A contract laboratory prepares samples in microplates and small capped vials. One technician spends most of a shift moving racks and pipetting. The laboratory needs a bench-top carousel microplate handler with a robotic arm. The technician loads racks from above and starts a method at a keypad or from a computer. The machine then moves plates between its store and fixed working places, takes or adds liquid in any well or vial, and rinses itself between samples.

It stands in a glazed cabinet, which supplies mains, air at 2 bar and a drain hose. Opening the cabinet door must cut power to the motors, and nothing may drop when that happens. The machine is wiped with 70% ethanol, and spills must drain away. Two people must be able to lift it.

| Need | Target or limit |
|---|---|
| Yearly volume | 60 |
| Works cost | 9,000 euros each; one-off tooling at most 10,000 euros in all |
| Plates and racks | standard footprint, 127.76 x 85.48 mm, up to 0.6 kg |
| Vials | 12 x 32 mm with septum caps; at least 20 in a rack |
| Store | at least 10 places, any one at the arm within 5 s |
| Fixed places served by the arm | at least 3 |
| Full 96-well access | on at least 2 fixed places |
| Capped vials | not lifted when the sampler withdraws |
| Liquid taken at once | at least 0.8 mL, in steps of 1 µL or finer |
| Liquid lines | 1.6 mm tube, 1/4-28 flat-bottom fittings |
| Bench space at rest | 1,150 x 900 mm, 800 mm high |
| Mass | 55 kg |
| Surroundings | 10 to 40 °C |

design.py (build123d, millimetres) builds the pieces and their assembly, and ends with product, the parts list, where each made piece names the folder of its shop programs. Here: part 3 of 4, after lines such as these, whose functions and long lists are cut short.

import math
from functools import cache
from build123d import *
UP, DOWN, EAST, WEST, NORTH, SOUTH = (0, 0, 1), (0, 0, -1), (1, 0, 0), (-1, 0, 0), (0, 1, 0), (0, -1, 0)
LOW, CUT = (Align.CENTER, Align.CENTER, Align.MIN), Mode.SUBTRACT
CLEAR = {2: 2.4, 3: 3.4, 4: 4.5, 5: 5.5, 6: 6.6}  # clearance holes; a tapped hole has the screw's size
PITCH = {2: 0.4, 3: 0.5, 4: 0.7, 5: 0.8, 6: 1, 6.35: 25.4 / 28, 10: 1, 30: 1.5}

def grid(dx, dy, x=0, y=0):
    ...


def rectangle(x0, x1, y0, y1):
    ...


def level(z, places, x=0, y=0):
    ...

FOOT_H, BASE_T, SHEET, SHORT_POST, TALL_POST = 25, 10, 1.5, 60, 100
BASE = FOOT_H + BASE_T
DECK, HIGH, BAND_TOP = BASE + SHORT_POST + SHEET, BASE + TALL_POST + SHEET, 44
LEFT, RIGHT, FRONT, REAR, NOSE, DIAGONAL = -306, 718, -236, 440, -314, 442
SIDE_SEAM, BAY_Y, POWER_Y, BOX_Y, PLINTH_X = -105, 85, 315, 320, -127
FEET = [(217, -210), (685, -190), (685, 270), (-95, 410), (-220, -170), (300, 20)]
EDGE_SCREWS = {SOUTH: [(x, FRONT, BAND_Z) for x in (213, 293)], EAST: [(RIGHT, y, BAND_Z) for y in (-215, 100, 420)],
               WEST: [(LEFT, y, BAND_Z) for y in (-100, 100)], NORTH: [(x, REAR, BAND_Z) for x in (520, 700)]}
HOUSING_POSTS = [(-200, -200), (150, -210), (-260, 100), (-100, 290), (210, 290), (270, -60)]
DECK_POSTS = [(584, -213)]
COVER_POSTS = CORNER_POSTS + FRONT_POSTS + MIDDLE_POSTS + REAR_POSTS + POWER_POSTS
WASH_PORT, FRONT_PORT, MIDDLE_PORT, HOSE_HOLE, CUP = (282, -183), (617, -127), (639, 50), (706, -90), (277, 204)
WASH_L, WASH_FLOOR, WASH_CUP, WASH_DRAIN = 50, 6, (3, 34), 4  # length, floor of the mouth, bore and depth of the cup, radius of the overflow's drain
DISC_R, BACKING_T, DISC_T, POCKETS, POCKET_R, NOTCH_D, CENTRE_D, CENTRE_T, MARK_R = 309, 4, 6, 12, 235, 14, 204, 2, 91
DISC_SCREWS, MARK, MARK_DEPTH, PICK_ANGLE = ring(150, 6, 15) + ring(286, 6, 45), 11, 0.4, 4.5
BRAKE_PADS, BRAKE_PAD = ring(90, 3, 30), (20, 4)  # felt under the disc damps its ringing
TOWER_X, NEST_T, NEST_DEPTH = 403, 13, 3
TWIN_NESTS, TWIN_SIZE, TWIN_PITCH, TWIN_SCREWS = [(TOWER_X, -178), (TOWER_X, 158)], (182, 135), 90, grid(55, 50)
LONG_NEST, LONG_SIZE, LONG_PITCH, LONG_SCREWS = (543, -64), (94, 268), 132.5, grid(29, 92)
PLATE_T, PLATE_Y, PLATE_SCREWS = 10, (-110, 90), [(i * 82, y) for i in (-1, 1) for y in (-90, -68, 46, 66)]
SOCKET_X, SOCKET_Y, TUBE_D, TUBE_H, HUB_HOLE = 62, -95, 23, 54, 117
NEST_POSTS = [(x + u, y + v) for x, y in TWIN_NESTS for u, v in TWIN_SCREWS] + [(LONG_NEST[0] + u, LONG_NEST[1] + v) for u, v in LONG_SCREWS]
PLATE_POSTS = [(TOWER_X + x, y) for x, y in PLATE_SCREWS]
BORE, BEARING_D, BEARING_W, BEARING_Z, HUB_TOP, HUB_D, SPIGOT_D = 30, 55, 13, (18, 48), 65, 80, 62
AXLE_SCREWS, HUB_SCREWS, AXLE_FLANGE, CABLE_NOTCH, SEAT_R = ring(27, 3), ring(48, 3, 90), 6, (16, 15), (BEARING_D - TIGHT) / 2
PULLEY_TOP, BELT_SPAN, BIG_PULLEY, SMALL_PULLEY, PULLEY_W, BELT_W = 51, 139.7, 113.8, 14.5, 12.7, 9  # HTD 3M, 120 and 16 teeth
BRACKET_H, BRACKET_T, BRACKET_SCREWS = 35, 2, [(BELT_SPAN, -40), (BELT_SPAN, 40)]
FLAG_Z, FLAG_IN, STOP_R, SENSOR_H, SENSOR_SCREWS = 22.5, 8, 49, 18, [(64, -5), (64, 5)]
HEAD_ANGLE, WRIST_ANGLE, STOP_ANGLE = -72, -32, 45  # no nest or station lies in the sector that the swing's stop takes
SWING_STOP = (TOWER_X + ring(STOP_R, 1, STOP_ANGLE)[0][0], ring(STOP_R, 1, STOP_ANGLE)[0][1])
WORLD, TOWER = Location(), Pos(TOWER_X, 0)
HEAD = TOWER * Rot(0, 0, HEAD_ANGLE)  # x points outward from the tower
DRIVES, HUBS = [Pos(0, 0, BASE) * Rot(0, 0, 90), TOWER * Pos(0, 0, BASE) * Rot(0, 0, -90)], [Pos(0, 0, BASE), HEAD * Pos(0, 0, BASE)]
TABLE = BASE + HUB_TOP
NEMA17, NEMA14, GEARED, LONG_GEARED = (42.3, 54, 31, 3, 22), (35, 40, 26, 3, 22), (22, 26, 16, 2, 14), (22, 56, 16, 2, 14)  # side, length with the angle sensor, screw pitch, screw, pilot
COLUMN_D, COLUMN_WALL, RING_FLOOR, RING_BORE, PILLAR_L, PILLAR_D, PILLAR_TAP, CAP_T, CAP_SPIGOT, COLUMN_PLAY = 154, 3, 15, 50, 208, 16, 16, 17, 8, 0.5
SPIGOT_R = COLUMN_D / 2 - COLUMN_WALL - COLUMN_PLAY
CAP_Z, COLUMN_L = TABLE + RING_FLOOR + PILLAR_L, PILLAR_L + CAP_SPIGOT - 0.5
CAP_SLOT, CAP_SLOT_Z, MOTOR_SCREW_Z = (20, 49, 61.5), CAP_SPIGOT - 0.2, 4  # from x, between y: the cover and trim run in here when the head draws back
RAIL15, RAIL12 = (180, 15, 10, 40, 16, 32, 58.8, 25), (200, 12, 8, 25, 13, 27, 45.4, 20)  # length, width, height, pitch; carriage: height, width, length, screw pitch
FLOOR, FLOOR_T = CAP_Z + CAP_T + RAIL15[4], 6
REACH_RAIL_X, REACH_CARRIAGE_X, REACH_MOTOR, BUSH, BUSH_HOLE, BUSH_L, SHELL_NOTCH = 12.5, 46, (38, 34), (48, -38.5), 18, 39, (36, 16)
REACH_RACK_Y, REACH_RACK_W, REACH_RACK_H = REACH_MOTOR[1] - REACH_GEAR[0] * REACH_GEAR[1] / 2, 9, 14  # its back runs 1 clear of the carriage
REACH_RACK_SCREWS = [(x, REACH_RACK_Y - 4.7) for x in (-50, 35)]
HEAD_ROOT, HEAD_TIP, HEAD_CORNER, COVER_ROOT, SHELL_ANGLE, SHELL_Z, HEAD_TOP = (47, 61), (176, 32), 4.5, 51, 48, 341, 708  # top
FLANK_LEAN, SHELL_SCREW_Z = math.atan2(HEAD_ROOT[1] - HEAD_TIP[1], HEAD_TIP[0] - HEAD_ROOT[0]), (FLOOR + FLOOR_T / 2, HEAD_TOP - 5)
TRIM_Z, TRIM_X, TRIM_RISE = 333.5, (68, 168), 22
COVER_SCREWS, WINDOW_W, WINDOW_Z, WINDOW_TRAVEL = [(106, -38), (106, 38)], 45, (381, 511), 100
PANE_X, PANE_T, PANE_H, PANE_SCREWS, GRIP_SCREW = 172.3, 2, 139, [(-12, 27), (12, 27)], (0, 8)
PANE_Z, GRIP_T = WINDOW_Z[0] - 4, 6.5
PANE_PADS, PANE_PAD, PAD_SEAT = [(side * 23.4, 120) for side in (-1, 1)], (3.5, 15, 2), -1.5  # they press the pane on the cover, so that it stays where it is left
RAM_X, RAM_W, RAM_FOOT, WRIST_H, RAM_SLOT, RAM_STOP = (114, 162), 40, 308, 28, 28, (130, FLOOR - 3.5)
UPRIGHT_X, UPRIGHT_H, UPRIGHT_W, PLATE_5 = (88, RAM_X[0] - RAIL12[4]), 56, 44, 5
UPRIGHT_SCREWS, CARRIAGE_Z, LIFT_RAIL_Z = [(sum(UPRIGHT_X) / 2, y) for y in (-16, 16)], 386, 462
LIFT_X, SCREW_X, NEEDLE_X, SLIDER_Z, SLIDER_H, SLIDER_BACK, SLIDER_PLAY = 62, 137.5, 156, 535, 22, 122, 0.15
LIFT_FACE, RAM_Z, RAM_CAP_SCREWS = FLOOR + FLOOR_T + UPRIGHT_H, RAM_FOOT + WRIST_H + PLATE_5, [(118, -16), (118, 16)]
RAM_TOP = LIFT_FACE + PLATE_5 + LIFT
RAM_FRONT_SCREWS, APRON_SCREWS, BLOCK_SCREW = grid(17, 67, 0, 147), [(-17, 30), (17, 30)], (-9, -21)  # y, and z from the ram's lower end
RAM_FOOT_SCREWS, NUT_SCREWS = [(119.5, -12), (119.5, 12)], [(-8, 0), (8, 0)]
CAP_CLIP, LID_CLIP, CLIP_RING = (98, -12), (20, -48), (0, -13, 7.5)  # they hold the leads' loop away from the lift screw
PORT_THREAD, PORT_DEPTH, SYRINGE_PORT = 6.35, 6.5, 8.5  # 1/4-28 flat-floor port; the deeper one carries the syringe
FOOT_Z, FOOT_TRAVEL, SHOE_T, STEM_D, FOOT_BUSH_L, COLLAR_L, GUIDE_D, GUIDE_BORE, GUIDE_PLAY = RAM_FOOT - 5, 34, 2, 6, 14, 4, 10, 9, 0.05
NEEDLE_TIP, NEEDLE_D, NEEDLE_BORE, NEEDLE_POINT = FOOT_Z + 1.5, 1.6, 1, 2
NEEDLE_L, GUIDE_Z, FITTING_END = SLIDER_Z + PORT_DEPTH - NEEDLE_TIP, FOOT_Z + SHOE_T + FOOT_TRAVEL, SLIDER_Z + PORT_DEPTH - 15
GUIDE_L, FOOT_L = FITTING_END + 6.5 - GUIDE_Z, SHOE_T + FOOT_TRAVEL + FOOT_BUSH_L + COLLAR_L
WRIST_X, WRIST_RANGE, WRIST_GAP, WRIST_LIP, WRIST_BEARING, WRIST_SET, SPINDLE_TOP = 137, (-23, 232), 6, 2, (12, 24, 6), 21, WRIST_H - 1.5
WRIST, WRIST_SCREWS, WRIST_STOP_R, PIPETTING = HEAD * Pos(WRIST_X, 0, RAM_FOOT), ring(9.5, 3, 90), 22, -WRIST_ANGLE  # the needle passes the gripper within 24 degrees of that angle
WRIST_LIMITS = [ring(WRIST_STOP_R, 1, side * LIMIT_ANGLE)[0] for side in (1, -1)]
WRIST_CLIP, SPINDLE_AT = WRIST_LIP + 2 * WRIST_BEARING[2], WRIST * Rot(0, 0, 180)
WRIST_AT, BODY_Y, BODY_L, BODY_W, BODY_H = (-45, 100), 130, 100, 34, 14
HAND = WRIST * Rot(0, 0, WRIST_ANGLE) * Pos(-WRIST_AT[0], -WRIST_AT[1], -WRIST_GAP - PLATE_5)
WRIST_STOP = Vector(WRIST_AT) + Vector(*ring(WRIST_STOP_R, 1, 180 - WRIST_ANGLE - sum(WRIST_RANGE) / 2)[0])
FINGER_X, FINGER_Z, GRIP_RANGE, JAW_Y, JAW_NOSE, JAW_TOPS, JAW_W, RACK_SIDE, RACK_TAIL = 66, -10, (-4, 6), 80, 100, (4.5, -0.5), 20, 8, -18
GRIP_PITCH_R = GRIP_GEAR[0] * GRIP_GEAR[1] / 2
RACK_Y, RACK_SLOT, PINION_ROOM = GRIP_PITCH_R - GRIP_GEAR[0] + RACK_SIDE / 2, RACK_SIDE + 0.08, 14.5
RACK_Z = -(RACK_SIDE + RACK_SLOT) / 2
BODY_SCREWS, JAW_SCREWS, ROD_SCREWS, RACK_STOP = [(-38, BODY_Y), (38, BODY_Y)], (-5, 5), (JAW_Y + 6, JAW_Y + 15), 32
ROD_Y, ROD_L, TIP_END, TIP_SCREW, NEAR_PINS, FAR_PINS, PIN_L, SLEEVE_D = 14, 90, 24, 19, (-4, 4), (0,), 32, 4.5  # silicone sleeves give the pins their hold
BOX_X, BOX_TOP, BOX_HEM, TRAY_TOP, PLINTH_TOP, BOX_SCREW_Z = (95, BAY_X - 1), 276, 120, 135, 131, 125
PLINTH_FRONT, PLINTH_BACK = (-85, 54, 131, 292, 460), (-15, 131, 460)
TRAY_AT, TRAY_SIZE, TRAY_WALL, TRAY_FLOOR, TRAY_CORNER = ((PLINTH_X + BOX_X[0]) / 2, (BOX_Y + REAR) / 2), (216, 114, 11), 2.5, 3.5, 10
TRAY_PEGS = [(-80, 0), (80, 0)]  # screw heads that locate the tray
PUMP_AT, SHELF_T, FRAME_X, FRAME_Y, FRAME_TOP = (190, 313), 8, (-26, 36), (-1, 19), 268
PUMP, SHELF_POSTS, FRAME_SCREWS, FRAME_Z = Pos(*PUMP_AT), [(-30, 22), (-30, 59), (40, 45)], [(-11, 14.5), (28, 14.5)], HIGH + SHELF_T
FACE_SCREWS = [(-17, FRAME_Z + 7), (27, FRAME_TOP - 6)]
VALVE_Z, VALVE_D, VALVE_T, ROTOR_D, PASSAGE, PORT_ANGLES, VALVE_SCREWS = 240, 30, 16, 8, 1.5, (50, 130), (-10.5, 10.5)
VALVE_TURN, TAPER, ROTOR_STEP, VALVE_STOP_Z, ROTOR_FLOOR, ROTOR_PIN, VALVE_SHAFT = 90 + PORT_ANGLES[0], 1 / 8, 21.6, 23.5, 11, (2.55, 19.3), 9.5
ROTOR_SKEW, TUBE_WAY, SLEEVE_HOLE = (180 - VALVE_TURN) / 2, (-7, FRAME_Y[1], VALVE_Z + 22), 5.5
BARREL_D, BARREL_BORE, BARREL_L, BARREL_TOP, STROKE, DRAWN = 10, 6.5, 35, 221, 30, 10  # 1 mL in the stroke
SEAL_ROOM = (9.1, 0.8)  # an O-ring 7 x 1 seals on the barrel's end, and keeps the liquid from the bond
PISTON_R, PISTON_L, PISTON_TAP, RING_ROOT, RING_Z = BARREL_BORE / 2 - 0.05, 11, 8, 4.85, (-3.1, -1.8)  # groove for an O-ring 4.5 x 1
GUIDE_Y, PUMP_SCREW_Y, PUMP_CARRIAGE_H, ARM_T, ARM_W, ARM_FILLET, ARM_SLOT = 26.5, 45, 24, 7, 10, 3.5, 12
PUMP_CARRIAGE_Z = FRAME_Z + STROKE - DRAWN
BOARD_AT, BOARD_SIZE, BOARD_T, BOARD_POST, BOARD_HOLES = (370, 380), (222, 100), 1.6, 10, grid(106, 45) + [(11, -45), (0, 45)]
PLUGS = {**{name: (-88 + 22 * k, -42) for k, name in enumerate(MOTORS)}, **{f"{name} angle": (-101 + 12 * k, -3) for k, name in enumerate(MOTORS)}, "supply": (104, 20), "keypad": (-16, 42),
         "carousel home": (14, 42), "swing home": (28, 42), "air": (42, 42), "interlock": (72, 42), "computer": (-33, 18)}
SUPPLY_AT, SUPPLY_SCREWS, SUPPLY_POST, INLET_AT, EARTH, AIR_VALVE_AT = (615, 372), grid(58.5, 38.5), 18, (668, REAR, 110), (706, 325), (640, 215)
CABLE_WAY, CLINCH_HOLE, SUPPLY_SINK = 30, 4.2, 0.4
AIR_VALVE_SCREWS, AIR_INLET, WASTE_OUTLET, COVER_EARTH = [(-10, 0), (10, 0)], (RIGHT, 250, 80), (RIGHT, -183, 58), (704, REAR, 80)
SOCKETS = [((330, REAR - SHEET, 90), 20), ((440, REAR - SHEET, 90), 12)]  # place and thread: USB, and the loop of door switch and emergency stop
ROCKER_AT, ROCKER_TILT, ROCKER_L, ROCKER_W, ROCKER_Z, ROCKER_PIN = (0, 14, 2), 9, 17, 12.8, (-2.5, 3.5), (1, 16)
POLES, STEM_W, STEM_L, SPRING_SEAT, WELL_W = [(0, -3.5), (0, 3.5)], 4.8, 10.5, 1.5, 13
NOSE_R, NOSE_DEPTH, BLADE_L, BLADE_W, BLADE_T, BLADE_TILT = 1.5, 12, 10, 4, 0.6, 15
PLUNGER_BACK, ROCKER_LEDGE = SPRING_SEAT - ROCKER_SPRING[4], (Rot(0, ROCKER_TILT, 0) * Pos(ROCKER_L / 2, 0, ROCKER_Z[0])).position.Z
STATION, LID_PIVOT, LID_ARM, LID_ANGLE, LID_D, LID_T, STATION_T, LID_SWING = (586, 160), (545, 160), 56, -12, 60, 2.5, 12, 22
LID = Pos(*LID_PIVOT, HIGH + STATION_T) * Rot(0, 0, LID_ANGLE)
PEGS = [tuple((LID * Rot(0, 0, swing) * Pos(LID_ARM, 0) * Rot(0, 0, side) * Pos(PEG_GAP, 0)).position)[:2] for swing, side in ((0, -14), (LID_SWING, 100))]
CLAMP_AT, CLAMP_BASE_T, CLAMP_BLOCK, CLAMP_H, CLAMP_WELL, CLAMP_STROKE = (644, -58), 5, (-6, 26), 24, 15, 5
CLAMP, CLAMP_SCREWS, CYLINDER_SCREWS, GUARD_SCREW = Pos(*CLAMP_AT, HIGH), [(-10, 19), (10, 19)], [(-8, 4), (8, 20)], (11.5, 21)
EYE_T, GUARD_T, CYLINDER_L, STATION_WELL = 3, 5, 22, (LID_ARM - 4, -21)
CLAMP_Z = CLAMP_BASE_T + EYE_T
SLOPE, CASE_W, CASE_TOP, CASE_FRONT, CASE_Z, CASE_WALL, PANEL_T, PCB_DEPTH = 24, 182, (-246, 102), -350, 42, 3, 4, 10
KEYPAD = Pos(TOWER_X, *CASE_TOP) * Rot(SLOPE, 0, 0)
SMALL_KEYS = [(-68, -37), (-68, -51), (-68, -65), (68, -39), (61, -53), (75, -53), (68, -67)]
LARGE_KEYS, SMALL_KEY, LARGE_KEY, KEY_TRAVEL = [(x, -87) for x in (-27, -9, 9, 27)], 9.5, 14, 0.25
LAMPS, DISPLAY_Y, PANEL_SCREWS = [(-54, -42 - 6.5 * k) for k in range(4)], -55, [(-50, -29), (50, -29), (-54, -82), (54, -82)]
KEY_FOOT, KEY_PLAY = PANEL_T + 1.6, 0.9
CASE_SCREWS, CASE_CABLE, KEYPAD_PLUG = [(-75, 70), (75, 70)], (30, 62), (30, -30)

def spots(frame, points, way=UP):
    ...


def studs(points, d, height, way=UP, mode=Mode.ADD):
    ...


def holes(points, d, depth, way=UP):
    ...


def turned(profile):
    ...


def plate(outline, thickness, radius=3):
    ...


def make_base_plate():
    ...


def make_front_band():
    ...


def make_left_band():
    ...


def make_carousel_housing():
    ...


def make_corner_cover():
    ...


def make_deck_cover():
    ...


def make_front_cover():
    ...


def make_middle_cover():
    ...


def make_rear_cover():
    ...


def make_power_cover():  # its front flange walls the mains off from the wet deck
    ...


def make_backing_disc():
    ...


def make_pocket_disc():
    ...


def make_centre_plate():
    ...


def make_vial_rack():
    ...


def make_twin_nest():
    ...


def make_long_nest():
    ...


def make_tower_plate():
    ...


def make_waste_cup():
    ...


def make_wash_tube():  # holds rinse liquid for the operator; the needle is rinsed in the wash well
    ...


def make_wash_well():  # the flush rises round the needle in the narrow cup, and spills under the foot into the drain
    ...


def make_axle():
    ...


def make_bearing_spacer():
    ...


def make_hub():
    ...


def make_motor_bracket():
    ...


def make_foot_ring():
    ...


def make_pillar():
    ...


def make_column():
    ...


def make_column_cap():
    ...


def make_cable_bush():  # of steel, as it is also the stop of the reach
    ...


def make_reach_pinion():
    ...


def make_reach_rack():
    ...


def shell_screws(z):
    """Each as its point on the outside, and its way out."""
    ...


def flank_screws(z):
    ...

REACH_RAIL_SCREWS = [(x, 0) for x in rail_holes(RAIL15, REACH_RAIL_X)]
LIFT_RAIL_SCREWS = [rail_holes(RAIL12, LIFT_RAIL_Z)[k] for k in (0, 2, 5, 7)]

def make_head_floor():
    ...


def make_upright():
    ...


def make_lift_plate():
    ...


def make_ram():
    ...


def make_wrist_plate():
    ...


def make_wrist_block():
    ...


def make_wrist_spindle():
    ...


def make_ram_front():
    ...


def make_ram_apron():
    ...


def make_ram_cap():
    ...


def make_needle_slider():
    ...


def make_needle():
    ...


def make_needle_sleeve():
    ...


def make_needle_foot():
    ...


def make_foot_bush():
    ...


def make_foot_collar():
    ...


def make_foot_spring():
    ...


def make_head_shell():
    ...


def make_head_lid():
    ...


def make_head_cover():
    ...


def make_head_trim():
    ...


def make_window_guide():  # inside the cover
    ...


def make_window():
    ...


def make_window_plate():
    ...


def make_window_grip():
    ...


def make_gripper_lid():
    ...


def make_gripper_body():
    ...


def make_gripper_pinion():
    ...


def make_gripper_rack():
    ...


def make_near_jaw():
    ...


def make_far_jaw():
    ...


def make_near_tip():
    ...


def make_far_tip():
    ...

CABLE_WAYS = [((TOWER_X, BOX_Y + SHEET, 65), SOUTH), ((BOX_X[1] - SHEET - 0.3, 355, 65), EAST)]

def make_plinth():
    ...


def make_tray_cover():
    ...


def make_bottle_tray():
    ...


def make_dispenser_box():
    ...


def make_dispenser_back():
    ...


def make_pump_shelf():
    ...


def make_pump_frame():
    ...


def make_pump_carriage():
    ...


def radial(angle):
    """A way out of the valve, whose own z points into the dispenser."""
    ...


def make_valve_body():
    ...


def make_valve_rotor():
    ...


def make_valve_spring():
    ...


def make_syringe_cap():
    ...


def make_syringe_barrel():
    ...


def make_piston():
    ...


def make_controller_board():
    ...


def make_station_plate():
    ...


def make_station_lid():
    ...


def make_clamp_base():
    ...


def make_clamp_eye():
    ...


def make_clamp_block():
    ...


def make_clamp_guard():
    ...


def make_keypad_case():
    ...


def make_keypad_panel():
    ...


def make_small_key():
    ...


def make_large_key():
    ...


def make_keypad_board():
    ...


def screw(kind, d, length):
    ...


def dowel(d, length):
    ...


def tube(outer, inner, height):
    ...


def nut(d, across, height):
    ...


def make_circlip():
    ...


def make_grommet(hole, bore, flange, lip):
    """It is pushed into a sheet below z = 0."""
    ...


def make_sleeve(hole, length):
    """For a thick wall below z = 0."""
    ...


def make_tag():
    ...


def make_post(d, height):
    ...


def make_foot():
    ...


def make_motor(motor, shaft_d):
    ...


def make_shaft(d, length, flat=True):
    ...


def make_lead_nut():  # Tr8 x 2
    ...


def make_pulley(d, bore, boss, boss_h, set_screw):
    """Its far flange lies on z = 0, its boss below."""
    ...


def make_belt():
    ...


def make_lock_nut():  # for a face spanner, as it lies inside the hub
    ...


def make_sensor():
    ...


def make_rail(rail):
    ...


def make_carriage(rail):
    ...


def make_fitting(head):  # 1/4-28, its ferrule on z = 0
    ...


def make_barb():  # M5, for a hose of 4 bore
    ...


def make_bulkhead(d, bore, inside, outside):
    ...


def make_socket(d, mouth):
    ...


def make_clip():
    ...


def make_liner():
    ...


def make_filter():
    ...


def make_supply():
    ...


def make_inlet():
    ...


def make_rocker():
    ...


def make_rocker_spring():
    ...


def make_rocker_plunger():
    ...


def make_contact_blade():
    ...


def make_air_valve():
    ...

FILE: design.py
def make_cylinder():
    with BuildPart() as part:
        add(Pos(0, 0, -CYLINDER_L) * plate(rectangle(-12, 12, -12, 12), CYLINDER_L, 2))
        holes([(0, 0, 0)], 6.1, 12)
        holes([(x, CLAMP_H / 2 - z, 0) for x, z in CYLINDER_SCREWS], CLEAR[3], CYLINDER_L)
        holes([(0, -12, 6 - CYLINDER_L)], 5, 5, SOUTH)
    return part.part


def make_elbow():
    with BuildPart() as part:
        studs([(0, 0, -4)], 5, 4)
        studs([(0, 0, 0)], 9, 9)
        studs([(-5, 0, 9)], 10, 19, EAST)
        holes([(14, 0, 9)], 4, 12, EAST)
    return part.part


def make_switch():
    with BuildPart() as part:
        Box(6, 6, 3.5, align=LOW)
        holes([(0, 0, 3.5)], 3.6, 1 + KEY_TRAVEL)
    return part.part


def make_display():
    with BuildPart() as part:
        Box(89, 21.5, PCB_DEPTH - PANEL_T - 0.3, align=LOW)
    return part.part


if __name__ == "__main__":
    cover_screw, edge_screw, motor_screw = screw("button", 4, 10), screw("button", 3, 8), screw("sunk", 3, 8)
    flipped, fitting, lead_nut = Rot(180, 0, 0), make_fitting(8), make_lead_nut()
    motor14, motor_holes = make_motor(NEMA14, 8), grid(NEMA14[2] / 2, NEMA14[2] / 2)
    long_geared, geared_holes = make_motor(LONG_GEARED, 4), grid(GEARED[2] / 2, GEARED[2] / 2)
    drive_motors = [d * Pos(BELT_SPAN, 0, BRACKET_H) for d in DRIVES]
    reach_motor, lift_motor = HEAD * Pos(*REACH_MOTOR, CAP_Z) * Rot(0, 0, -90), HEAD * Pos(LIFT_X, 0, LIFT_FACE)
    needle_motor, grip_motor = HEAD * Pos(SCREW_X, 0, RAM_TOP + PLATE_5) * flipped, HAND * Pos(0, BODY_Y, PLATE_5) * Rot(0, 0, 90) * flipped
    pump_motor, valve = PUMP * Pos(0, PUMP_SCREW_Y, HIGH), PUMP * Pos(0, -VALVE_T / 2, VALVE_Z) * Rot(-90, 0, 0)
    valve_motor, wrist_motor = valve * Pos(0, 0, VALVE_T / 2 + FRAME_Y[1]) * flipped, SPINDLE_AT * Pos(0, 0, WRIST_H + PLATE_5) * flipped
    rotor, needle_ports = valve * Rot(0, 0, ROTOR_SKEW), [HEAD * Pos(NEEDLE_X, 0, SLIDER_Z + PORT_DEPTH) * flipped, HEAD * Pos(NEEDLE_X, 0, SLIDER_Z + SLIDER_H - PORT_DEPTH)]
    wrist_bearings = spots(WRIST, [(0, 0, WRIST_LIP + k * WRIST_BEARING[2]) for k in (0, 1)])
    plinth_screws = spots(WORLD, [(x, BOX_Y, BOX_SCREW_Z) for x in PLINTH_FRONT], SOUTH) + spots(WORLD, [(x, REAR, BOX_SCREW_Z) for x in PLINTH_BACK], NORTH)
    reach_rail, lift_rail = HEAD * Pos(REACH_RAIL_X, 0, FLOOR) * flipped, HEAD * Pos(RAM_X[0], 0, LIFT_RAIL_Z) * Rot(0, -90, 0)
    pane, ram_face = [HEAD * Plane((x, 0, z), x_dir=NORTH, z_dir=EAST).location for x, z in ((PANE_X, PANE_Z), (RAM_X[1], RAM_Z))]
    racks = [HAND * Pos(0, BODY_Y, RACK_Z) * Rot(0, 0, a) * Pos(0, -GRIP_PITCH_R) for a in (0, 180)]
    fingers = [HAND * Pos(side * FINGER_X, 0, FINGER_Z) for side in (1, -1)]
    pins = [f * Pos(0, y, 5 - PIN_L) for f, places in zip(fingers, (NEAR_PINS, FAR_PINS)) for y in places]
    nuts = [HEAD * Pos(LIFT_X, 0, RAM_TOP + PLATE_5), HEAD * Pos(SCREW_X, 0, SLIDER_Z + SLIDER_H), PUMP * Pos(0, PUMP_SCREW_Y, PUMP_CARRIAGE_Z + PUMP_CARRIAGE_H)]
    cylinder, inlet = CLAMP * Pos(0, CLAMP_BLOCK[0], CLAMP_Z + CLAMP_H / 2) * Rot(-90, 0, 0), Plane(INLET_AT, x_dir=UP, z_dir=NORTH).location
    rocker = inlet * Pos(ROCKER_AT) * Rot(0, -ROCKER_TILT, 0)
    elbow, guard = CLAMP * Pos(0, CLAMP_BLOCK[0] + 6 - CYLINDER_L, CLAMP_Z + CLAMP_H), CLAMP * Pos(*GUARD_SCREW, CLAMP_Z + CLAMP_H) * Rot(0, 0, 55)
    board, keys, (air_inlet, waste_outlet) = Pos(*BOARD_AT, BASE + SHEET + BOARD_POST), SMALL_KEYS + LARGE_KEYS, spots(WORLD, [AIR_INLET, WASTE_OUTLET], EAST)
    usb, interlock = spots(WORLD, [point for point, _ in SOCKETS], NORTH)
    needle, barb, tray_pegs = HEAD * Pos(NEEDLE_X, 0), Pos(*WASH_PORT, HIGH - WASH_L) * Pos(WASH_DRAIN, 0) * flipped, spots(WORLD, level(TRAY_TOP, TRAY_PEGS, *TRAY_AT))
    clips = [HEAD * Pos(*CAP_CLIP, RAM_TOP + PLATE_5), HEAD * Pos(*LID_CLIP, SHELL_SCREW_Z[1] - FLOOR_T / 2) * flipped]
    clinch_nut = turned([(1.5, -0.9), (CLINCH_HOLE / 2, -0.9), (CLINCH_HOLE / 2, 0), (3.15, 0), (3.15, 1.5), (1.5, 1.5)])
    column_screws = shell_screws(CAP_Z + CAP_SPIGOT / 2)
    head_screws = shell_screws(SHELL_SCREW_Z[1]) + flank_screws(SHELL_SCREW_Z[1]) + shell_screws(SHELL_SCREW_Z[0])
    earths = [Pos(*EARTH, BASE), Plane(Vector(COVER_EARTH) - Vector(0, SHEET, 0), x_dir=EAST, z_dir=SOUTH).location]

    def copies(piece, places):
        return [place * piece for place in places]

    def each(frames, points, way=UP):
        return [spot for frame in frames for spot in spots(frame, points, way)]

    assembly = Compound(children=[
        Pos(0, 0, BASE) * make_base_plate(),  # Base plate-1
        *copies(make_foot(), spots(WORLD, level(FOOT_H, FEET))),  # Foot
        *copies(screw("cap", 5, 16), spots(WORLD, level(FOOT_H - 7, FEET), DOWN)),  # Foot screw
        Pos(0, 0, FOOT_H) * make_front_band(),  # Front band-1
        Pos(0, 0, FOOT_H) * make_left_band(),  # Left band-1
        *copies(edge_screw, [s for way, points in EDGE_SCREWS.items() for s in spots(WORLD, points, way)]),  # Edge screw
        *copies(make_post(4, SHORT_POST), spots(WORLD, level(BASE, HOUSING_POSTS + DECK_POSTS + NEST_POSTS + PLATE_POSTS))),  # Short post
        *copies(make_post(4, TALL_POST), spots(WORLD, level(BASE, COVER_POSTS + PEGS) + level(BASE + SHEET, SHELF_POSTS, *PUMP_AT))),  # Tall post
        Pos(0, 0, DECK) * make_carousel_housing(),  # Carousel housing-1
        Pos(0, 0, DECK) * make_deck_cover(),  # Deck cover-1
        Pos(0, 0, HIGH) * make_corner_cover(),  # Corner cover-1
        Pos(0, 0, HIGH) * make_front_cover(),  # Front cover-1
        Pos(0, 0, HIGH) * make_middle_cover(),  # Middle cover-1
        Pos(0, 0, HIGH) * make_rear_cover(),  # Rear cover-1
        Pos(0, 0, HIGH) * make_power_cover(),  # Power cover-1
        *copies(cover_screw, spots(WORLD, level(DECK, HOUSING_POSTS + DECK_POSTS) + level(HIGH, COVER_POSTS))),  # Cover screw
        *copies(Cylinder(BRAKE_PAD[0] / 2, BRAKE_PAD[1], align=LOW), spots(WORLD, level(DECK, BRAKE_PADS))),  # Brake pad
        *copies(make_twin_nest(), [Pos(*p, DECK) for p in TWIN_NESTS]),  # Twin nest
        Pos(*LONG_NEST, DECK) * make_long_nest(),  # Long nest-1
        Pos(TOWER_X, 0, DECK) * make_tower_plate(),  # Tower plate-1
        *copies(screw("sunk", 4, 20), spots(WORLD, level(DECK + PLATE_T, NEST_POSTS + PLATE_POSTS))),  # Deck screw
        Pos(*CUP, DECK) * make_waste_cup(),  # Waste cup-1
        Pos(TOWER_X - SOCKET_X, SOCKET_Y, DECK) * make_wash_tube(),  # Wash tube-1
        Pos(*WASH_PORT, HIGH) * make_wash_well(),  # Wash well-1
        barb * make_barb(),  # Drain barb-1
        waste_outlet * make_bulkhead(10, 4, 18, 8),  # Waste outlet-1
        *copies(make_axle(), DRIVES),  # Axle
        DRIVES[1] * make_liner(),  # Axle grommet-1
        *copies(screw("cap", 5, 16), each(DRIVES, level(AXLE_FLANGE, AXLE_SCREWS))),  # Axle screw
        *copies(tube(38, BORE, BEARING_W), each(DRIVES, [(0, 0, z) for z in BEARING_Z])),  # Bearing inner ring
        *copies(tube(BEARING_D, 38.4, BEARING_W), each(DRIVES, [(0, 0, z) for z in BEARING_Z])),  # Bearing outer ring
        *copies(make_bearing_spacer(), each(DRIVES, [(0, 0, BEARING_Z[0] + BEARING_W)])),  # Bearing spacer
        *copies(make_lock_nut(), each(DRIVES, [(0, 0, BEARING_Z[1] + BEARING_W)])),  # Lock nut
        *copies(make_hub(), HUBS),  # Hub
        *copies(dowel(6, 24), each(HUBS, [(HUB_D / 2 - FLAG_IN, 0, FLAG_Z)], EAST)),  # Flag pin
        *copies(make_pulley(BIG_PULLEY, HUB_D, 96, 8, 5), [h * Pos(0, 0, PULLEY_TOP) for h in HUBS]),  # Hub pulley
        *copies(screw("set", 5, 8), each(HUBS, [(HUB_D / 2 + 7.98, 0, PULLEY_TOP - PULLEY_W - 4)], EAST)),  # Hub pulley screw
        *copies(make_motor_bracket(), [d * Pos(BELT_SPAN, 0) for d in DRIVES]),  # Motor bracket
        *copies(screw("cap", 4, 10), each(DRIVES, level(BRACKET_T, BRACKET_SCREWS))),  # Bracket screw
        *copies(make_motor(NEMA17, 5), drive_motors),  # Drive motor
        *copies(make_shaft(5, 24), drive_motors),  # Drive shaft
        *copies(screw("button", 3, 6), each(drive_motors, level(BRACKET_T, grid(NEMA17[2] / 2, NEMA17[2] / 2)))),  # Drive motor screw
        *copies(make_pulley(SMALL_PULLEY, 5, 12, 7, 3), [d * Pos(BELT_SPAN, 0, PULLEY_TOP - PULLEY_W) * flipped for d in DRIVES]),  # Motor pulley
        *copies(screw("set", 3, 4), each(DRIVES, [(BELT_SPAN + 6, 0, PULLEY_TOP + 3.5)], EAST)),  # Motor pulley screw
        *copies(make_belt(), [d * Pos(0, 0, PULLEY_TOP - PULLEY_W / 2) for d in DRIVES]),  # Belt
        *copies(make_sensor(), HUBS),  # Home sensor
        *copies(screw("cap", 3, 25), each(HUBS, level(SENSOR_H, SENSOR_SCREWS))),  # Sensor screw
        Pos(*SWING_STOP, FOOT_H) * dowel(8, 36),  # Swing stop-1
        Pos(0, 0, TABLE) * make_backing_disc(),  # Backing disc-1
        Pos(0, 0, TABLE + BACKING_T) * make_pocket_disc(),  # Pocket disc-1
        *copies(cover_screw, spots(WORLD, level(TABLE + BACKING_T + DISC_T, DISC_SCREWS))),  # Disc screw
        Pos(0, 0, TABLE + BACKING_T + DISC_T) * make_centre_plate(),  # Centre plate-1
        *copies(screw("button", 6, 25), spots(WORLD, level(TABLE + BACKING_T + DISC_T + CENTRE_T, HUB_SCREWS))),  # Centre screw
        Pos(POCKET_R, 0, TABLE + BACKING_T) * make_vial_rack(),  # Vial rack-1
        HEAD * Pos(0, 0, TABLE) * make_foot_ring(),  # Foot ring-1
        *copies(make_pillar(), spots(HEAD, level(TABLE + RING_FLOOR, HUB_SCREWS))),  # Pillar
        HEAD * Pos(0, 0, TABLE + RING_FLOOR) * make_column(),  # Column-1
        HEAD * Pos(0, 0, CAP_Z) * make_column_cap(),  # Column cap-1
        *copies(screw("sunk", 5, 30), spots(HEAD, level(CAP_Z + CAP_T, HUB_SCREWS))),  # Cap screw
        *copies(screw("set", 4, 4), [spots(HEAD, [point], way)[0] * Pos(0, 0, SPIGOT_R + 4 - COLUMN_D / 2) for point, way in column_screws]),  # Column screw
        HEAD * Pos(*BUSH, CAP_Z) * make_cable_bush(),  # Cable bush-1
        WRIST * Pos(0, 0, WRIST_CLIP) * make_circlip(),  # Circlip-1
        reach_motor * make_motor(NEMA14, 5),  # Reach motor-1
        reach_motor * make_shaft(5, 24),  # Reach shaft-1
        *copies(screw("cap", 3, 8), spots(reach_motor, level(MOTOR_SCREW_Z, motor_holes))),  # Reach motor screw
        reach_motor * Pos(0, 0, 7) * make_reach_pinion(),  # Reach pinion-1
        *copies(screw("set", 3, 4), spots(reach_motor, [(6, 0, 15)], EAST)),  # Reach pinion screw
        reach_rail * make_rail(RAIL15),  # Reach rail-1
        reach_rail * Pos(REACH_CARRIAGE_X - REACH_RAIL_X, 0) * make_carriage(RAIL15),  # Reach carriage-1
        *copies(screw("cap", 3, 10), spots(HEAD, level(FLOOR - 5.5, REACH_RAIL_SCREWS), DOWN)),  # Reach rail screw
        *copies(screw("cap", 3, 20), spots(HEAD, level(CAP_Z, grid(RAIL15[7] / 2, RAIL15[7] / 2, REACH_CARRIAGE_X)), DOWN)),  # Reach carriage screw
        HEAD * Pos(0, 0, FLOOR) * make_head_floor(),  # Head floor-1
        HEAD * Pos(REACH_MOTOR[0], REACH_RACK_Y, FLOOR - REACH_RACK_H) * make_reach_rack(),  # Reach rack-1
        *copies(screw("cap", 3, 16), spots(HEAD, level(FLOOR + FLOOR_T, REACH_RACK_SCREWS))),  # Reach rack screw
        HEAD * Pos(0, 0, FLOOR + FLOOR_T) * make_upright(),  # Upright-1
        *copies(screw("sunk", 4, 16), spots(HEAD, level(FLOOR, UPRIGHT_SCREWS), DOWN)),  # Upright screw
        HEAD * Pos(0, 0, LIFT_FACE) * make_lift_plate(),  # Lift plate-1
        *copies(screw("sunk", 4, 16), spots(HEAD, level(LIFT_FACE + PLATE_5, UPRIGHT_SCREWS))),  # Lift plate screw
        lift_motor * motor14,  # Lift motor-1
        lift_motor * make_shaft(8, 200, False),  # Lift screw-1
        *copies(motor_screw, spots(lift_motor, level(PLATE_5, motor_holes))),  # Lift motor screw
        lift_rail * make_rail(RAIL12),  # Lift rail-1
        lift_rail * Pos(CARRIAGE_Z - LIFT_RAIL_Z, 0) * make_carriage(RAIL12),  # Lift carriage-1
        *copies(screw("cap", 3, 10), spots(HEAD, [(RAM_X[0] - 3.5, 0, z) for z in LIFT_RAIL_SCREWS], WEST)),  # Lift rail screw
        *copies(screw("cap", 3, 16), spots(HEAD, [(UPRIGHT_X[0], y, z) for y, z in grid(RAIL12[7] / 2, RAIL12[7] / 2, 0, CARRIAGE_Z)], WEST)),  # Lift carriage screw
        HEAD * Pos(0, 0, RAM_Z) * make_ram(),  # Ram-1
        *copies(screw("cap", 4, 8), spots(HEAD, [(RAM_STOP[0], -RAM_W / 2, RAM_STOP[1])], SOUTH)),  # Lift stop
        ram_face * make_ram_front(),  # Ram front-1
        ram_face * make_ram_apron(),  # Ram apron-1
        *copies(edge_screw, spots(ram_face, level(SHEET, RAM_FRONT_SCREWS + APRON_SCREWS + [BLOCK_SCREW]))),  # Ram front screw
        HEAD * Pos(0, 0, RAM_TOP) * make_ram_cap(),  # Ram cap-1
        *copies(screw("cap", 3, 12), spots(HEAD, level(RAM_TOP + PLATE_5, RAM_CAP_SCREWS))),  # Ram cap screw
        needle_motor * motor14,  # Needle motor-1
        needle_motor * make_shaft(8, 170, False),  # Needle screw-1
        *copies(motor_screw, spots(needle_motor, level(PLATE_5, motor_holes))),  # Needle motor screw

        *copies(lead_nut, [nuts[0], *(n * Pos(0, 0, 3.5) * flipped for n in nuts[1:])]),  # Lead nut
        *copies(screw("cap", 3, 8), each(nuts[:1], level(3.5, NUT_SCREWS))),  # Lift nut screw
        *copies(screw("cap", 3, 10), each(nuts[1:], level(3.5, NUT_SCREWS))),  # Nut screw
        HEAD * Pos(0, 0, SLIDER_Z) * make_needle_slider(),  # Needle slider-1
        needle * Pos(0, 0, NEEDLE_TIP) * make_needle(),  # Needle-1
        needle_ports[0] * make_fitting(GUIDE_BORE),  # Needle fitting-1
        needle_ports[1] * fitting,  # Fitting-1
        needle * Pos(0, 0, GUIDE_Z) * make_needle_sleeve(),  # Needle sleeve-1
        needle * Pos(0, 0, GUIDE_Z) * make_foot_bush(),  # Foot bush-1
        needle * Pos(0, 0, FOOT_Z) * make_needle_foot(),  # Needle foot-1
        needle * Pos(0, 0, GUIDE_Z + FOOT_BUSH_L) * make_foot_collar(),  # Foot collar-1
        needle * Pos(0, 0, FOOT_Z + FOOT_L) * make_foot_spring(),  # Foot spring-1
        *copies(make_clip(), clips),  # Cable clip
        *copies(screw("cap", 4, 6), each(clips, [(0, 0, 2.5)])),  # Clip screw
        HEAD * Pos(0, 0, RAM_FOOT + WRIST_H) * make_wrist_plate(),  # Wrist plate-1
        wrist_motor * long_geared,  # Wrist motor-1
        wrist_motor * make_shaft(4, 18),  # Wrist shaft-1
        *copies(screw("sunk", 2, 8), spots(wrist_motor, level(PLATE_5, geared_holes))),  # Wrist motor screw
        HEAD * Pos(0, 0, RAM_FOOT) * make_wrist_block(),  # Wrist block-1
        *copies(screw("sunk", 4, 40), spots(HEAD, level(RAM_FOOT, RAM_FOOT_SCREWS), DOWN)),  # Wrist block screw
        *copies(tube(15.8, *WRIST_BEARING[::2]), wrist_bearings),  # Wrist inner ring
        *copies(tube(WRIST_BEARING[1], 16.2, WRIST_BEARING[2]), wrist_bearings),  # Wrist outer ring
        SPINDLE_AT * make_wrist_spindle(),  # Wrist spindle-1
        *copies(screw("set", 3, 4), spots(SPINDLE_AT, [(5.5, 0, WRIST_SET)], EAST)),  # Wrist spindle screw
        HAND * Pos(WRIST_STOP + Vector(0, 0, 0.3)) * dowel(6, 10),  # Wrist stop-1
        *copies(dowel(4, 12), spots(WRIST, level(1 - WRIST_GAP, WRIST_LIMITS))),  # Wrist limit
        HEAD * Pos(0, 0, SHELL_Z) * make_head_shell(),  # Head shell-1
        HEAD * Pos(0, 0, SHELL_SCREW_Z[1] - FLOOR_T / 2) * make_head_lid(),  # Head lid-1
        HEAD * Pos(0, 0, TRIM_Z) * make_head_cover(),  # Head cover-1
        *copies(edge_screw, [spots(HEAD, [point], way)[0] for point, way in head_screws]),  # Shell screw
        pane * make_window_guide(),  # Window guide-1
        *copies(Box(*PANE_PAD, align=LOW), [pane * Pos(*p, PAD_SEAT) for p in PANE_PADS]),  # Window pad
        HEAD * Pos(0, 0, TRIM_Z) * make_head_trim(),  # Head trim-1
        *copies(screw("cap", 3, 10), spots(HEAD, level(FLOOR - 4, COVER_SCREWS), DOWN)),  # Head screw
        pane * make_window(),  # Window-1
        pane * Pos(0, 0, -3) * make_window_plate(),  # Window plate-1
        pane * Pos(0, 0, PANE_T) * make_window_grip(),  # Window grip-1
        *copies(screw("button", 3, 6), spots(pane, level(PANE_T, PANE_SCREWS))),  # Window screw
        *copies(screw("button", 3, 12), spots(pane, level(PANE_T + GRIP_T, [GRIP_SCREW]))),  # Window grip screw
        HAND * make_gripper_lid(),  # Gripper lid-1
        *copies(screw("sunk", 3, 10), spots(SPINDLE_AT, level(-WRIST_GAP - PLATE_5, WRIST_SCREWS), DOWN)),  # Gripper lid screw
        grip_motor * make_motor(GEARED, 4),  # Grip motor-1
        grip_motor * make_shaft(4, 17),  # Grip shaft-1
        *copies(screw("sunk", 2, 8), spots(grip_motor, level(PLATE_5, geared_holes))),  # Grip motor screw
        HAND * Pos(0, BODY_Y, -12.5) * Rot(0, 0, 90) * make_gripper_pinion(),  # Gripper pinion-1
        *copies(screw("set", 3, 3), spots(HAND, [(0, BODY_Y + 4.5, -9.5)], NORTH)),  # Gripper pinion screw
        HAND * Pos(0, BODY_Y) * make_gripper_body(),  # Gripper body-1
        *copies(screw("sunk", 3, 18), spots(HAND, level(-BODY_H, BODY_SCREWS), DOWN)),  # Gripper body screw
        *copies(make_gripper_rack(), racks),  # Gripper rack
        *copies(screw("cap", 3, 6), each(racks, [(RACK_STOP, GRIP_PITCH_R - RACK_Y, RACK_SIDE)])),  # Grip stop
        HAND * Pos(FINGER_X, 0) * make_near_jaw(),  # Near jaw-1
        HAND * Pos(-FINGER_X, 0) * make_far_jaw(),  # Far jaw-1
        *copies(screw("sunk", 3, 12), each(racks, [(FINGER_X + x, GRIP_PITCH_R - RACK_Y, -BODY_H - RACK_Z) for x in JAW_SCREWS], DOWN)),  # Jaw screw
        *copies(dowel(5, ROD_L), each(fingers, [(0, ROD_Y, 0)], NORTH)),  # Finger rod
        *copies(screw("set", 3, 3), each(fingers, [(0, y, 5.5) for y in ROD_SCREWS])),  # Rod screw
        fingers[0] * make_near_tip(),  # Near tip-1
        fingers[1] * make_far_tip(),  # Far tip-1
        *copies(screw("cap", 3, 4), each(fingers, [(0, TIP_SCREW, 6.5)])),  # Tip screw
        *copies(dowel(3, PIN_L), pins),  # Finger pin
        *copies(tube(SLEEVE_D, 2.9, 12), pins),  # Finger sleeve
        Pos(0, 0, BASE) * make_plinth(),  # Plinth-1
        *copies(clinch_nut, [s * Pos(0, 0, -2 * SHEET) * flipped for s in plinth_screws]),  # Clinch nut
        usb * make_socket(SOCKETS[0][1], 12),  # USB socket-1
        usb * Pos(0, 0, -SHEET - 3) * nut(SOCKETS[0][1], 24, 3),  # USB nut-1
        interlock * make_socket(SOCKETS[1][1], 9),  # Interlock socket-1
        interlock * Pos(0, 0, -SHEET - 3) * nut(SOCKETS[1][1], 15, 3),  # Interlock nut-1
        *copies(make_grommet(CABLE_WAY, 24, 37, 2.2), [spots(WORLD, [point], way)[0] for point, way in CABLE_WAYS]),  # Plinth grommet
        Pos(0, 0, TRAY_TOP) * make_tray_cover(),  # Tray cover-1
        *copies(clinch_nut, [p * Pos(0, 0, -SHEET) * flipped for p in tray_pegs]),  # Tray nut
        *copies(screw("button", 3, 6), tray_pegs),  # Tray screw
        Pos(*TRAY_AT, TRAY_TOP) * make_bottle_tray(),  # Bottle tray-1
        Pos(0, BOX_Y) * make_dispenser_box(),  # Dispenser box-1
        Plane.XZ.offset(-REAR).location * make_dispenser_back(),  # Dispenser back-1
        *copies(screw("button", 3, 8), plinth_screws),  # Plinth screw
        PUMP * Pos(0, 0, HIGH) * make_pump_shelf(),  # Pump shelf-1
        *copies(screw("cap", 4, 16), spots(PUMP, level(FRAME_Z, SHELF_POSTS))),  # Shelf screw
        pump_motor * motor14,  # Pump motor-1
        pump_motor * make_shaft(8, 75, False),  # Pump screw-1
        *copies(screw("sunk", 3, 12), spots(pump_motor, level(SHELF_T, motor_holes))),  # Pump motor screw
        PUMP * Pos(0, GUIDE_Y, HIGH) * dowel(6, 70),  # Guide rod-1
        PUMP * Pos(0, 0, PUMP_CARRIAGE_Z) * make_pump_carriage(),  # Pump carriage-1
        PUMP * Pos(0, 0, FRAME_Z) * make_pump_frame(),  # Pump frame-1
        *copies(screw("cap", 3, 16), spots(PUMP, level(HIGH, FRAME_SCREWS), DOWN)),  # Frame screw
        *copies(edge_screw, spots(PUMP, [(x, VALVE_T / 2, z) for x, z in FACE_SCREWS], SOUTH)),  # Face screw
        spots(PUMP, [(TUBE_WAY[0], VALVE_T / 2, TUBE_WAY[2])], SOUTH)[0] * make_sleeve(SLEEVE_HOLE, 11),  # Tube grommet-1
        valve * make_valve_body(),  # Valve body-1
        *copies(screw("button", 3, 25), spots(valve, [(x, 0, 0) for x in VALVE_SCREWS], DOWN)),  # Valve screw
        rotor * make_valve_rotor(),  # Valve rotor-1
        spots(rotor, [(ROTOR_PIN[0], -5, ROTOR_PIN[1])], NORTH)[0] * dowel(2, 10),  # Rotor pin-1
        rotor * Pos(0, 0, ROTOR_FLOOR) * make_valve_spring(),  # Valve spring-1
        PUMP * Pos(0, VALVE_STOP_Z - VALVE_T / 2, VALVE_Z + 1.5 / math.tan(math.radians(ROTOR_SKEW)) - 0.3) * dowel(3, 24),  # Valve stop-1
        valve_motor * long_geared,  # Valve motor-1
        valve_motor * Rot(0, 0, -ROTOR_SKEW) * make_shaft(4, VALVE_SHAFT),  # Valve shaft-1
        *copies(screw("sunk", 2, 14), spots(valve_motor, level(11, geared_holes))),  # Valve motor screw
        *copies(fitting, [s for a in PORT_ANGLES for s in spots(valve, [radial(a) * (VALVE_D / 2 - PORT_DEPTH) + Vector(0, 0, VALVE_T / 2)], radial(a))]),  # Fitting
        PUMP * Pos(0, 0, BARREL_TOP) * make_syringe_cap(),  # Syringe cap-1
        PUMP * Pos(0, 0, BARREL_TOP - SEAL_ROOM[1] / 2) * Torus(4, 0.5),  # Syringe seal-1
        PUMP * Pos(0, 0, BARREL_TOP - SEAL_ROOM[1] - BARREL_L) * make_syringe_barrel(),  # Syringe barrel-1
        PUMP * Pos(0, 0, BARREL_TOP - DRAWN) * make_piston(),  # Piston-1
        PUMP * Pos(0, 0, BARREL_TOP - DRAWN + sum(RING_Z) / 2) * Torus(2.75, 0.5),  # Piston ring-1
        PUMP * Pos(0, 0, BARREL_TOP - DRAWN - PISTON_L + 6.3) * turned([(0, -45), (1.15, -45), (1.5, -44.64), (1.5, 0), (0, 0)]),  # Plunger rod-1
        *copies(nut(3, 5.5, 2.4), spots(PUMP, [(0, 0, PUMP_CARRIAGE_Z + z) for z in (ARM_T, -2.4)])),  # Plunger nut
        Pos(283, 365, BOX_TOP + 5.5) * Rot(0, 0, 10) * Rot(0, 90, 0) * make_filter(),  # Inlet filter-1
        Pos(*STATION, HIGH) * make_station_plate(),  # Station plate-1
        *copies(screw("cap", 4, 20), spots(WORLD, level(HIGH + STATION_T, PEGS))),  # Station peg
        LID * make_station_lid(),  # Station lid-1
        LID * Pos(0, 0, LID_T) * tube(10, 5.3, 0.5),  # Wave washer-1
        LID * turned([(0, -8), (2, -8), (2, 0), (2.5, 0), (2.5, 3.2), (4.5, 3.2), (4.5, 6.2), (0, 6.2)]),  # Lid pivot-1
        CLAMP * make_clamp_base(),  # Clamp base-1
        CLAMP * Pos(0, 0, CLAMP_BASE_T) * make_clamp_eye(),  # Clamp eye-1
        CLAMP * Pos(0, 0, CLAMP_Z) * make_clamp_block(),  # Clamp block-1
        *copies(screw("cap", 4, 16), spots(CLAMP, level(-SHEET, CLAMP_SCREWS), DOWN)),  # Clamp screw
        cylinder * make_cylinder(),  # Air cylinder-1
        cylinder * turned(rectangle(0, 3, -12, 8.5)),  # Cylinder rod-1
        cylinder * turned([(2.9, 4), (4, 4), (4, 11.5), (0, 11.5), (0, 8.5), (2.9, 8.5)]),  # Clamp pad-1
        Pos(*HOSE_HOLE, HIGH) * make_grommet(8, 5, 12, 1.8),  # Hose grommet-1
        *copies(screw("cap", 3, 30), spots(CLAMP, [(x, CLAMP_BLOCK[0] - CYLINDER_L, CLAMP_Z + z) for x, z in CYLINDER_SCREWS], SOUTH)),  # Cylinder screw
        elbow * make_elbow(),  # Elbow-1
        elbow * Pos(14, 0, 9) * Rot(0, 90, 0) * tube(9, 4, 2.5),  # Elbow collar-1
        guard * make_clamp_guard(),  # Clamp guard-1
        guard * Pos(0, 0, GUARD_T) * screw("button", 3, 10),  # Guard screw-1
        TOWER * make_keypad_case(),  # Keypad case-1
        *copies(screw("tapping", 2.9, 9.5), spots(TOWER, [(x, FRONT + SHEET, z) for x, z in CASE_SCREWS], NORTH)),  # Case screw
        KEYPAD * make_keypad_panel(),  # Keypad panel-1
        *copies(screw("tapping", 2.9, 13), spots(KEYPAD, level(-15.5, PANEL_SCREWS), DOWN)),  # Panel screw
        KEYPAD * Pos(0, 0, -PCB_DEPTH - BOARD_T) * make_keypad_board(),  # Keypad board-1
        KEYPAD * Pos(0, DISPLAY_Y, -PCB_DEPTH) * make_display(),  # Display-1
        *copies(make_switch(), spots(KEYPAD, level(-PCB_DEPTH, keys))),  # Key switch
        *copies(Cylinder(1.75, 4.5, align=LOW), spots(KEYPAD, level(2.5 - PCB_DEPTH, keys))),  # Switch plunger
        *copies(make_small_key(), spots(KEYPAD, level(-KEY_FOOT, SMALL_KEYS))),  # Small key
        *copies(make_large_key(), spots(KEYPAD, level(-KEY_FOOT, LARGE_KEYS[:1]))),  # Stop key
        *copies(make_large_key(), spots(KEYPAD, level(-KEY_FOOT, LARGE_KEYS[1:]))),  # Large key
        *copies(Box(5, 2.5, 8, align=LOW), [KEYPAD * Pos(*p, -8) for p in LAMPS]),  # Light pipe
        board * make_controller_board(),  # Controller board-1
        board * Pos(72, 10, BOARD_T) * Box(29, 12.7, 15.7, align=LOW),  # Motor relay-1
        *copies(make_post(3, BOARD_POST), spots(board, level(-BOARD_POST, BOARD_HOLES))),  # Board post
        *copies(screw("button", 3, 6), spots(board, level(BOARD_T, BOARD_HOLES))),  # Board screw
        *copies(tube(6, 3.2, SUPPLY_POST), spots(WORLD, level(BASE, SUPPLY_SCREWS, *SUPPLY_AT))),  # Supply spacer
        Pos(*SUPPLY_AT, BASE + SUPPLY_POST) * make_supply(),  # Power supply-1
        *copies(screw("sunk", 3, 30), spots(WORLD, level(FOOT_H + SUPPLY_SINK, SUPPLY_SCREWS, *SUPPLY_AT), DOWN)),  # Supply screw
        inlet * make_inlet(),  # Mains inlet-1
        rocker * make_rocker(),  # Mains rocker-1
        *copies(make_rocker_spring(), spots(rocker, level(PLUNGER_BACK, POLES))),  # Rocker spring
        *copies(make_rocker_plunger(), spots(rocker, level(-NOSE_DEPTH, POLES))),  # Rocker plunger
        *copies(make_contact_blade(), spots(inlet * Pos(ROCKER_AT), level(0, POLES))),  # Contact blade
        *copies(make_tag(), earths),  # Earth tag
        *copies(tube(8, 4.3, 0.5), [e * Pos(0, 0, 0.8) for e in earths]),  # Earth washer
        *copies(screw("cap", 4, 8), [earths[0] * Pos(0, 0, 1.3), earths[1] * Pos(0, 0, -SHEET) * flipped]),  # Earth screw
        earths[1] * Pos(0, 0, 1.3) * nut(4, 7, 3.2),  # Earth nut-1
        Pos(*AIR_VALVE_AT, BASE) * make_air_valve(),  # Air valve-1
        *copies(screw("cap", 3, 25), spots(WORLD, level(BASE + 18, AIR_VALVE_SCREWS, *AIR_VALVE_AT))),  # Air valve screw
        air_inlet * make_bulkhead(10, 4, 18, 8),  # Air inlet-1
        *copies(nut(10, 16, 5), [b * Pos(0, 0, -SHEET - 5) for b in (air_inlet, waste_outlet)]),  # Bulkhead nut
    ])

    COUNT = {"Foot": len(FEET), "Foot screw": len(FEET), "Edge screw": 9, "Short post": len(HOUSING_POSTS + DECK_POSTS + NEST_POSTS + PLATE_POSTS), "Tall post": len(COVER_POSTS + PEGS + SHELF_POSTS),
             "Cover screw": len(HOUSING_POSTS + DECK_POSTS + COVER_POSTS), "Deck screw": len(NEST_POSTS + PLATE_POSTS), "Disc screw": len(DISC_SCREWS), "Key switch": len(keys), "Switch plunger": len(keys),
             "Small key": len(SMALL_KEYS), "Drive motor screw": 8, "Plinth screw": len(plinth_screws), "Clinch nut": len(plinth_screws), "Ram front screw": 7, "Reach rail screw": len(REACH_RAIL_SCREWS), "Axle screw": 6, "Shell screw": len(head_screws),
             **dict.fromkeys(["Twin nest", "Axle", "Lock nut", "Hub", "Flag pin", "Hub pulley", "Hub pulley screw", "Motor bracket", "Drive motor", "Drive shaft", "Motor pulley", "Motor pulley screw", "Belt",
                              "Home sensor", "Reach rack screw", "Upright screw", "Lift plate screw", "Ram cap screw", "Head screw", "Window screw", "Gripper body screw", "Gripper rack",
                              "Grip stop", "Finger rod", "Frame screw", "Valve screw", "Station peg", "Clamp screw", "Cylinder screw", "Case screw", "Air valve screw", "Earth tag", "Earth screw",
                              "Earth washer", "Lift nut screw", "Plinth grommet", "Wrist block screw", "Wrist inner ring", "Wrist outer ring", "Plunger nut", "Bearing spacer", "Column screw", "Cable clip",
                              "Clip screw", "Wrist limit", "Window pad", "Tip screw", "Tray nut", "Tray screw", "Face screw", "Bulkhead nut", "Rocker spring", "Rocker plunger", "Contact blade"], 2),
             **dict.fromkeys(["Centre screw", "Pillar", "Cap screw", "Lead nut", "Gripper lid screw", "Finger pin", "Finger sleeve", "Shelf screw", "Large key", "Fitting", "Brake pad"], 3),
             **dict.fromkeys(["Bearing inner ring", "Bearing outer ring", "Bracket screw", "Sensor screw", "Reach motor screw", "Reach carriage screw", "Lift motor screw", "Lift rail screw",
                              "Lift carriage screw", "Needle motor screw", "Grip motor screw", "Jaw screw", "Rod screw", "Pump motor screw", "Valve motor screw", "Panel screw", "Light pipe",
                              "Supply screw", "Supply spacer", "Nut screw", "Wrist motor screw"], 4), **dict.fromkeys(["Board post", "Board screw"], 6)}

    def named(text):
        """'Hub, Pin-2, Screw-3-6' are all hubs, the second pin, and screws 3 to 6."""
        found = []
        for item in text.split(", "):
            name, *span = item.split("-")
            span = [int(k) for k in span] or [1, COUNT.get(name, 1)]
            found += [item] if item[0] == "@" else [f"{name}-{k}" for k in range(span[0], span[-1] + 1)]
        return found

    def share(k, text):
        """The first or second half of the copies of each piece."""
        return ", ".join(f"{name}-{1 + k * COUNT[name] // 2}-{(k + 1) * COUNT[name] // 2}" for name in text.split(", "))

    def at(frame, *point):
        return [round(c, 3) for c in (frame * Pos(*point)).position]

    def way(frame, direction):
        return [round(c, 6) for c in (frame * Pos(*direction)).position - frame.position]

    def made(material, finish, text, **more):
        return {name: {"folder": name.lower().replace(" ", "_"), "material": material, "finish": finish, **more} for name in text.split(", ")}

    def bought(title, text, material=None, finish=None, grams=None, threads=(), **more):
        entry = {"bought": title, "material": material, "finish": finish or "stainless steel", "grams": grams, "threads": list(threads), **more}
        return {name: {k: v for k, v in entry.items() if v} for name in text.split(", ")}

    def thread(d, start, end, male=False, pitch=None):
        return {"male": male, "d": d, "pitch": pitch or PITCH[d], "from": list(start), "to": list(end)}

    def tapped(d, places, z0, z1):
        return [thread(d, (*p, z0), (*p, z1)) for p in places]

    def put(text, direction=UP, travel=40, **more):
        return {"put": named(text), "from": list(direction), "travel": travel, **more}

    def group(name, direction, travel, *steps):
        return [{"group": name, "steps": [s for step in steps for s in (step if isinstance(step, list) else [step])]}, put("@" + name, direction, travel)]

    def joint(name, kind, on, point, axis, span=None, **more):
        return {"name": name, "type": kind, "on": on, "moves": name, "at": list(point), "axis": list(axis), **({"range": list(span)} if span else {}), **more}

    def on(body, frame, *points):
        return [(body, Vector(at(frame, *p))) for p in points]

    def cable(d, finish, route):
        """It runs through each point toward the next."""
        legs = [(b - a).normalized() for (_, a), (_, b) in zip(route, route[1:])]
        return {"d": d, "finish": finish, "through": [[body, list(p), list((a + b).normalized())] for (body, p), a, b in zip(route, legs[:1] + legs, legs + legs[-1:])]}

    def fixed(*points):
        return on("frame", WORLD, *points)

    def plug(name):
        return on("frame", board, (*PLUGS[name], BOARD_T), (*PLUGS[name], 26))

    out, back, right, face, rear = way(HEAD, EAST), way(HEAD, WEST), way(HEAD, SOUTH), way(KEYPAD, UP), way(KEYPAD, DOWN)
    slack = math.degrees(math.asin(7 / STOP_R))
    swing = (STOP_ANGLE - 360 - HEAD_ANGLE + slack, STOP_ANGLE - HEAD_ANGLE - slack)
